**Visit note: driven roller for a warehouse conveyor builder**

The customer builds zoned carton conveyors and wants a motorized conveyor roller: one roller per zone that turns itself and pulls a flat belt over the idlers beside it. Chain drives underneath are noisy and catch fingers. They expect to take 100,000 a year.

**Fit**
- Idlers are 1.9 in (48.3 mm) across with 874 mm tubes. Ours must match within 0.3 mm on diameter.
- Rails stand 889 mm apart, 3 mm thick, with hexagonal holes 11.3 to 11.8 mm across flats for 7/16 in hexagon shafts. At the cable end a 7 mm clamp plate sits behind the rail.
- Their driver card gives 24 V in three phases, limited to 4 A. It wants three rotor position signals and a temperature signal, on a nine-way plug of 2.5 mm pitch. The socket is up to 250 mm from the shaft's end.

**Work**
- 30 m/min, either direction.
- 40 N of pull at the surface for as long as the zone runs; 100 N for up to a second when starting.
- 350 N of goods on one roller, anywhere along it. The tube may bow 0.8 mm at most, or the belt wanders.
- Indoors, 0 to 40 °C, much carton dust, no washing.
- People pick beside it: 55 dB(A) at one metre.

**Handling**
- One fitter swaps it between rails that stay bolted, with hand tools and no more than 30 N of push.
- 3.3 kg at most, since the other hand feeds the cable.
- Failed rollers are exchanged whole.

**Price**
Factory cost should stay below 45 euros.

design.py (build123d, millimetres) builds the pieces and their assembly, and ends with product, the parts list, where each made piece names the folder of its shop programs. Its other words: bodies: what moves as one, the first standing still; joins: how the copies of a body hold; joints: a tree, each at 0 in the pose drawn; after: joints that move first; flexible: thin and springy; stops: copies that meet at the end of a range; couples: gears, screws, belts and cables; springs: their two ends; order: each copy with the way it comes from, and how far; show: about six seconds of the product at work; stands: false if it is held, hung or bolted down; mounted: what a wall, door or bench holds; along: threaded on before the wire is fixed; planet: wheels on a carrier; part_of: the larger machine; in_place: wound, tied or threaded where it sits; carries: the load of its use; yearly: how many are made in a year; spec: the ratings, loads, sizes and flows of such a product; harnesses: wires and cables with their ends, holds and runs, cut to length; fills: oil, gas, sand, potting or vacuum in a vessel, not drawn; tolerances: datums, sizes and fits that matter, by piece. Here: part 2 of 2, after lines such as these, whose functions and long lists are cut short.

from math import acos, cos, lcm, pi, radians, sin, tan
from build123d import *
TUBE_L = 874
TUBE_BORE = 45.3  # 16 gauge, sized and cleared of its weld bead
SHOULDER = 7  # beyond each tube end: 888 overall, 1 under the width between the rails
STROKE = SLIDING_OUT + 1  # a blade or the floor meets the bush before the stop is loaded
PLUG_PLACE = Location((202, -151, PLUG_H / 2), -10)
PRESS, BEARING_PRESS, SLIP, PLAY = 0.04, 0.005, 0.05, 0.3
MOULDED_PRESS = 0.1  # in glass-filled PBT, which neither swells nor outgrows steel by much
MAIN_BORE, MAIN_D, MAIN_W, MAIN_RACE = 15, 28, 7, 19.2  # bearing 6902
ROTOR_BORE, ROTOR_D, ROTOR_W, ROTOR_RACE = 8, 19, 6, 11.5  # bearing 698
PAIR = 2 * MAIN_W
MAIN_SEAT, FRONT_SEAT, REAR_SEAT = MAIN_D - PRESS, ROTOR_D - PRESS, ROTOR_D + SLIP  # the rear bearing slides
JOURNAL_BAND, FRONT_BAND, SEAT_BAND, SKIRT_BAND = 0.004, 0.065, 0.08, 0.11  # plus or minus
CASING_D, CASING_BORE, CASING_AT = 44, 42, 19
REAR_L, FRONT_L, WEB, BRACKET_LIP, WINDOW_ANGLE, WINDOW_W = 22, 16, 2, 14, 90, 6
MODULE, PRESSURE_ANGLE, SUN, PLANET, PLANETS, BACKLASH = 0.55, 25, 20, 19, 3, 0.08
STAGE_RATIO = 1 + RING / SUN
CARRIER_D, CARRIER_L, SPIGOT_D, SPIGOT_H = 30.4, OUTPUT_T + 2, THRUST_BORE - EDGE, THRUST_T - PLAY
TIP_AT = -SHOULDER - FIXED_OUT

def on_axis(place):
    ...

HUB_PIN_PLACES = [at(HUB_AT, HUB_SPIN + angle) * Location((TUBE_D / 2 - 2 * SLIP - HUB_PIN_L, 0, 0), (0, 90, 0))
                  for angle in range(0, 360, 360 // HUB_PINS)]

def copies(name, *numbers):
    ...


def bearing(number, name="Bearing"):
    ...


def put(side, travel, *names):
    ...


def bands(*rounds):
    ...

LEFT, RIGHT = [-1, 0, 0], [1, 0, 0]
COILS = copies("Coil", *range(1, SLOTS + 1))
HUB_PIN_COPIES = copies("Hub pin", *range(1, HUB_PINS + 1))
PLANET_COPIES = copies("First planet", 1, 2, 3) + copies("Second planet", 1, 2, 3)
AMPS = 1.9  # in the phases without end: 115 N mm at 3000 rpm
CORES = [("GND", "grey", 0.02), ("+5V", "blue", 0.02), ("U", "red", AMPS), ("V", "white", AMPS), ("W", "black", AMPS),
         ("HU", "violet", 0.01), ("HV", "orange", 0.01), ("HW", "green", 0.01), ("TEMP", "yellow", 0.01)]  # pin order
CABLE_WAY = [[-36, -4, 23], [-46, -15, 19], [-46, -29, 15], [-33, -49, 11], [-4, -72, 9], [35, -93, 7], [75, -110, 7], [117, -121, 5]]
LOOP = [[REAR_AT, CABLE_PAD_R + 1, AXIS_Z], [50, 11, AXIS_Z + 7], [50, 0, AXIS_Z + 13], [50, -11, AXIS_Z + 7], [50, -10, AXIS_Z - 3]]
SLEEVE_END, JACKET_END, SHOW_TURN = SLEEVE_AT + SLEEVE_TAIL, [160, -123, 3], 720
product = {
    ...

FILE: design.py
    # The cable is soldered on before the rear bracket, and threaded and tied before the fixed end closes the casing
    "harnesses": [{
        "name": "Motor cable", "after": "@fixed end",
        "ends": {
            "board": {"board": "Sensor board-1", "ref": "J1", "out": LEFT, "after": "Sensor board-1"},
            "plug": {"on": "Plug-1", "drawn": "Plug-1", "by": "JST XH 9", "at": list(PLUG_PLACE.position), "out": list(-PLUG_PLACE.x_axis.direction),
                     "row": list(PLUG_PLACE.y_axis.direction), "fitted_in_place": True, "after": "Plug-1"}},
        "holds": {"inner": {"at": on_axis(SLEEVE_END + 1), "along": RIGHT},
                  "tie": {"tie": "Cable sleeve-1", "at": on_axis(SLEEVE_END - 2.5), "along": RIGHT, "after": "Cable sleeve-1"},
                  "outer": {"at": JACKET_END, "along": RIGHT}},
        "runs": [["board", 75, *LOOP, "inner"],
                 {"via": ["inner", 3.5, "tie", 331, on_axis(0), on_axis(TIP_AT), *CABLE_WAY, "outer"], "cover": "sleeve"},  # the jacket
                 {"via": ["outer", 53, [178, -130, 3], [190, -145, 3], "plug"], "cover": "twisted"}],
        "wires": [[net, f"board.{pin}", f"plug.{pin}", f"AWG{22 if amps == AMPS else 24} {colour}", amps] for pin, (net, colour, amps) in enumerate(CORES, 1)],
    }],
    # Teeth, pins, pilot and washers are greased for life as they are stacked: a third of the free room
    "fills": [{"in": "Ring gear-1", "of": "lithium grease", "litres": 0.005}],
    "order": [
        {"group": "motor", "steps": [
            {"put": ["Stator core-1"]}, put(LEFT, 10, "Insulator-1"), put(RIGHT, 10, "Insulator-2"),
            {"put": COILS, "in_place": "wound"}, put(LEFT, 10, "Sensor board-1"),
            {"group": "rotor", "steps": [
                {"put": ["Rotor shaft-1"]}, put(LEFT, 80, "Magnet-2"), put(LEFT, 50, "Magnet-1"),
                # The front bearing is pressed into its bracket by the outer ring, then onto the shaft by the inner ring
                {"group": "front", "steps": [{"put": ["Front bracket-1"]}, put(LEFT, 30, *bearing(2, "Rotor bearing"))]},
                put(RIGHT, 30, "@front"), put(RIGHT, 15, "Sun gear-1")]},
            put(RIGHT, 90, "@rotor"), put(LEFT, 10, *bearing(1, "Rotor bearing")),
            {"group": "rear", "steps": [{"put": ["Rear bracket-1"]}, put(RIGHT, 30, "Wave washer-1")]},
            put(LEFT, 30, "@rear"), put(RIGHT, 15, "Thrust washer-1")]},
        {"group": "carrier", "steps": [{"put": ["Sun carrier-1"]}, put(LEFT, 15, *copies("Planet pin", 1, 2, 3)), put(RIGHT, 15, "Thrust washer-2")]},
        # The gears are stacked in sight, output shaft down; the casing is pressed over them to the holder's flange, beaded and staked
        {"group": "cartridge", "steps": [
            {"put": ["Output holder-1"]}, put(LEFT, 35, *bearing(4)), put(LEFT, 35, *bearing(3)), put(RIGHT, 50, "Output shaft-1"),
            {"group": "output carrier", "steps": [{"put": ["Output carrier-1"]}, put(LEFT, 15, *copies("Output pin", 1, 2, 3))]},
            put(LEFT, 30, "@output carrier"), put(LEFT, 20, "Pilot washer-1"), put(LEFT, 20, "Ring gear-1"),
            put(LEFT, 35, *PLANET_COPIES[PLANETS:]), put(LEFT, 35, "@carrier"), put(LEFT, 15, *PLANET_COPIES[:PLANETS]),
            put(LEFT, 15, "@motor"), put(LEFT, 150, "Casing-1"),
            # The bearings go on while the press can back the shaft's inner end
            {"group": "fixed end", "steps": [
                {"put": ["Shaft holder-1"]}, put(LEFT, 20, "Fixed shaft-1"), put(RIGHT, 10, "Holder circlip-1"),
                {"group": "cable housing", "steps": [{"put": ["End housing-1"]}, put(RIGHT, 20, *bearing(1)), put(RIGHT, 20, *bearing(2))]},
                put(LEFT, 45, "@cable housing"), put(LEFT, 30, "Circlip-1"), put(LEFT, 30, "Dust collar-1"), put(RIGHT, 10, "Cable sleeve-1")]},
            put(LEFT, 25, "@fixed end")]},
        {"group": "spring end", "steps": [
            {"put": ["End housing-2"]}, put(LEFT, 20, *bearing(6)), put(LEFT, 20, *bearing(5)), put(RIGHT, 30, "Bush-1"),
            put(LEFT, 45, "Sliding shaft-1"), put(LEFT, 10, "Spring-1"), put(LEFT, 45, "Spring cup-1")]},
        # A ram with a stop sets the hub in the empty tube; the two are drilled together, blown out and pinned
        {"put": ["Tube-1"]}, put(LEFT, 225, "Drive hub-1"),
        *[put(list(place.z_axis.direction), 10, name) for place, name in zip(HUB_PIN_PLACES, HUB_PIN_COPIES)],
        # The spline is meshed by hand before the housing's skirt bites; the press then bears on the flange alone
        put(LEFT, 235, "@cartridge"), put(RIGHT, 60, "@spring end"), put(RIGHT, 10, "Plug-1"),
    ],
    "show": [{"move": {"spring shaft": STROKE}, "seconds": 0.8}, {"move": {"spring shaft": 0}, "seconds": 0.5},
             {"move": {"rotor": SHOW_TURN * STAGE_RATIO ** 2, "bush": -SHOW_TURN}, "seconds": 4.7, "steady": True}],
    # Tube and casing squeeze the skirts, and the ribs pass that on to the bearings' seats
    "tolerances": {
        "End housing": bands((MAIN_SEAT, MAIN_W, SEAT_BAND), (TUBE_BORE + MOULDED_PRESS, WEB, SKIRT_BAND)),
        "Output holder": bands((MAIN_SEAT, MAIN_W, SEAT_BAND), *[(CASING_BORE + MOULDED_PRESS, z, SKIRT_BAND) for z in (WEB, PAIR)]),
        "Front bracket": bands((FRONT_SEAT, ROTOR_W, FRONT_BAND)),
        "Fixed shaft": bands((MAIN_BORE + BEARING_PRESS, MAIN_W, JOURNAL_BAND)),
        "Output shaft": bands((MAIN_BORE + BEARING_PRESS, CARRIER_L + MAIN_W, JOURNAL_BAND)),
    },
    "stands": False,
    "part_of": "roller conveyor",
    "mounted": ["Fixed shaft-1", "Sliding shaft-1"],
    "carries": [{"on": ["Tube-1"], "newtons": 350}],
    "spec": {
        "volts": 24, "watts": 40, "grams": 2950,  # fuse, current limit and thermal cut-out are on the conveyor's driver card
        "mates": [["Fixed shaft-1", "hex roller", on_axis(-SHOULDER), LEFT], ["Sliding shaft-1", "hex roller", on_axis(TUBE_L + SHOULDER), RIGHT]],
        "work": [{"drive": "rotor", "by": "motor", "out": "roller", "travel": 360 / STAGE_RATIO ** 2, "newtons": 1200, "rated": 115}],
        "loads": [{"joint": "roller", "newton_metres": 2.9}],  # starting and braking: 3.7 A for under a second
    },
}
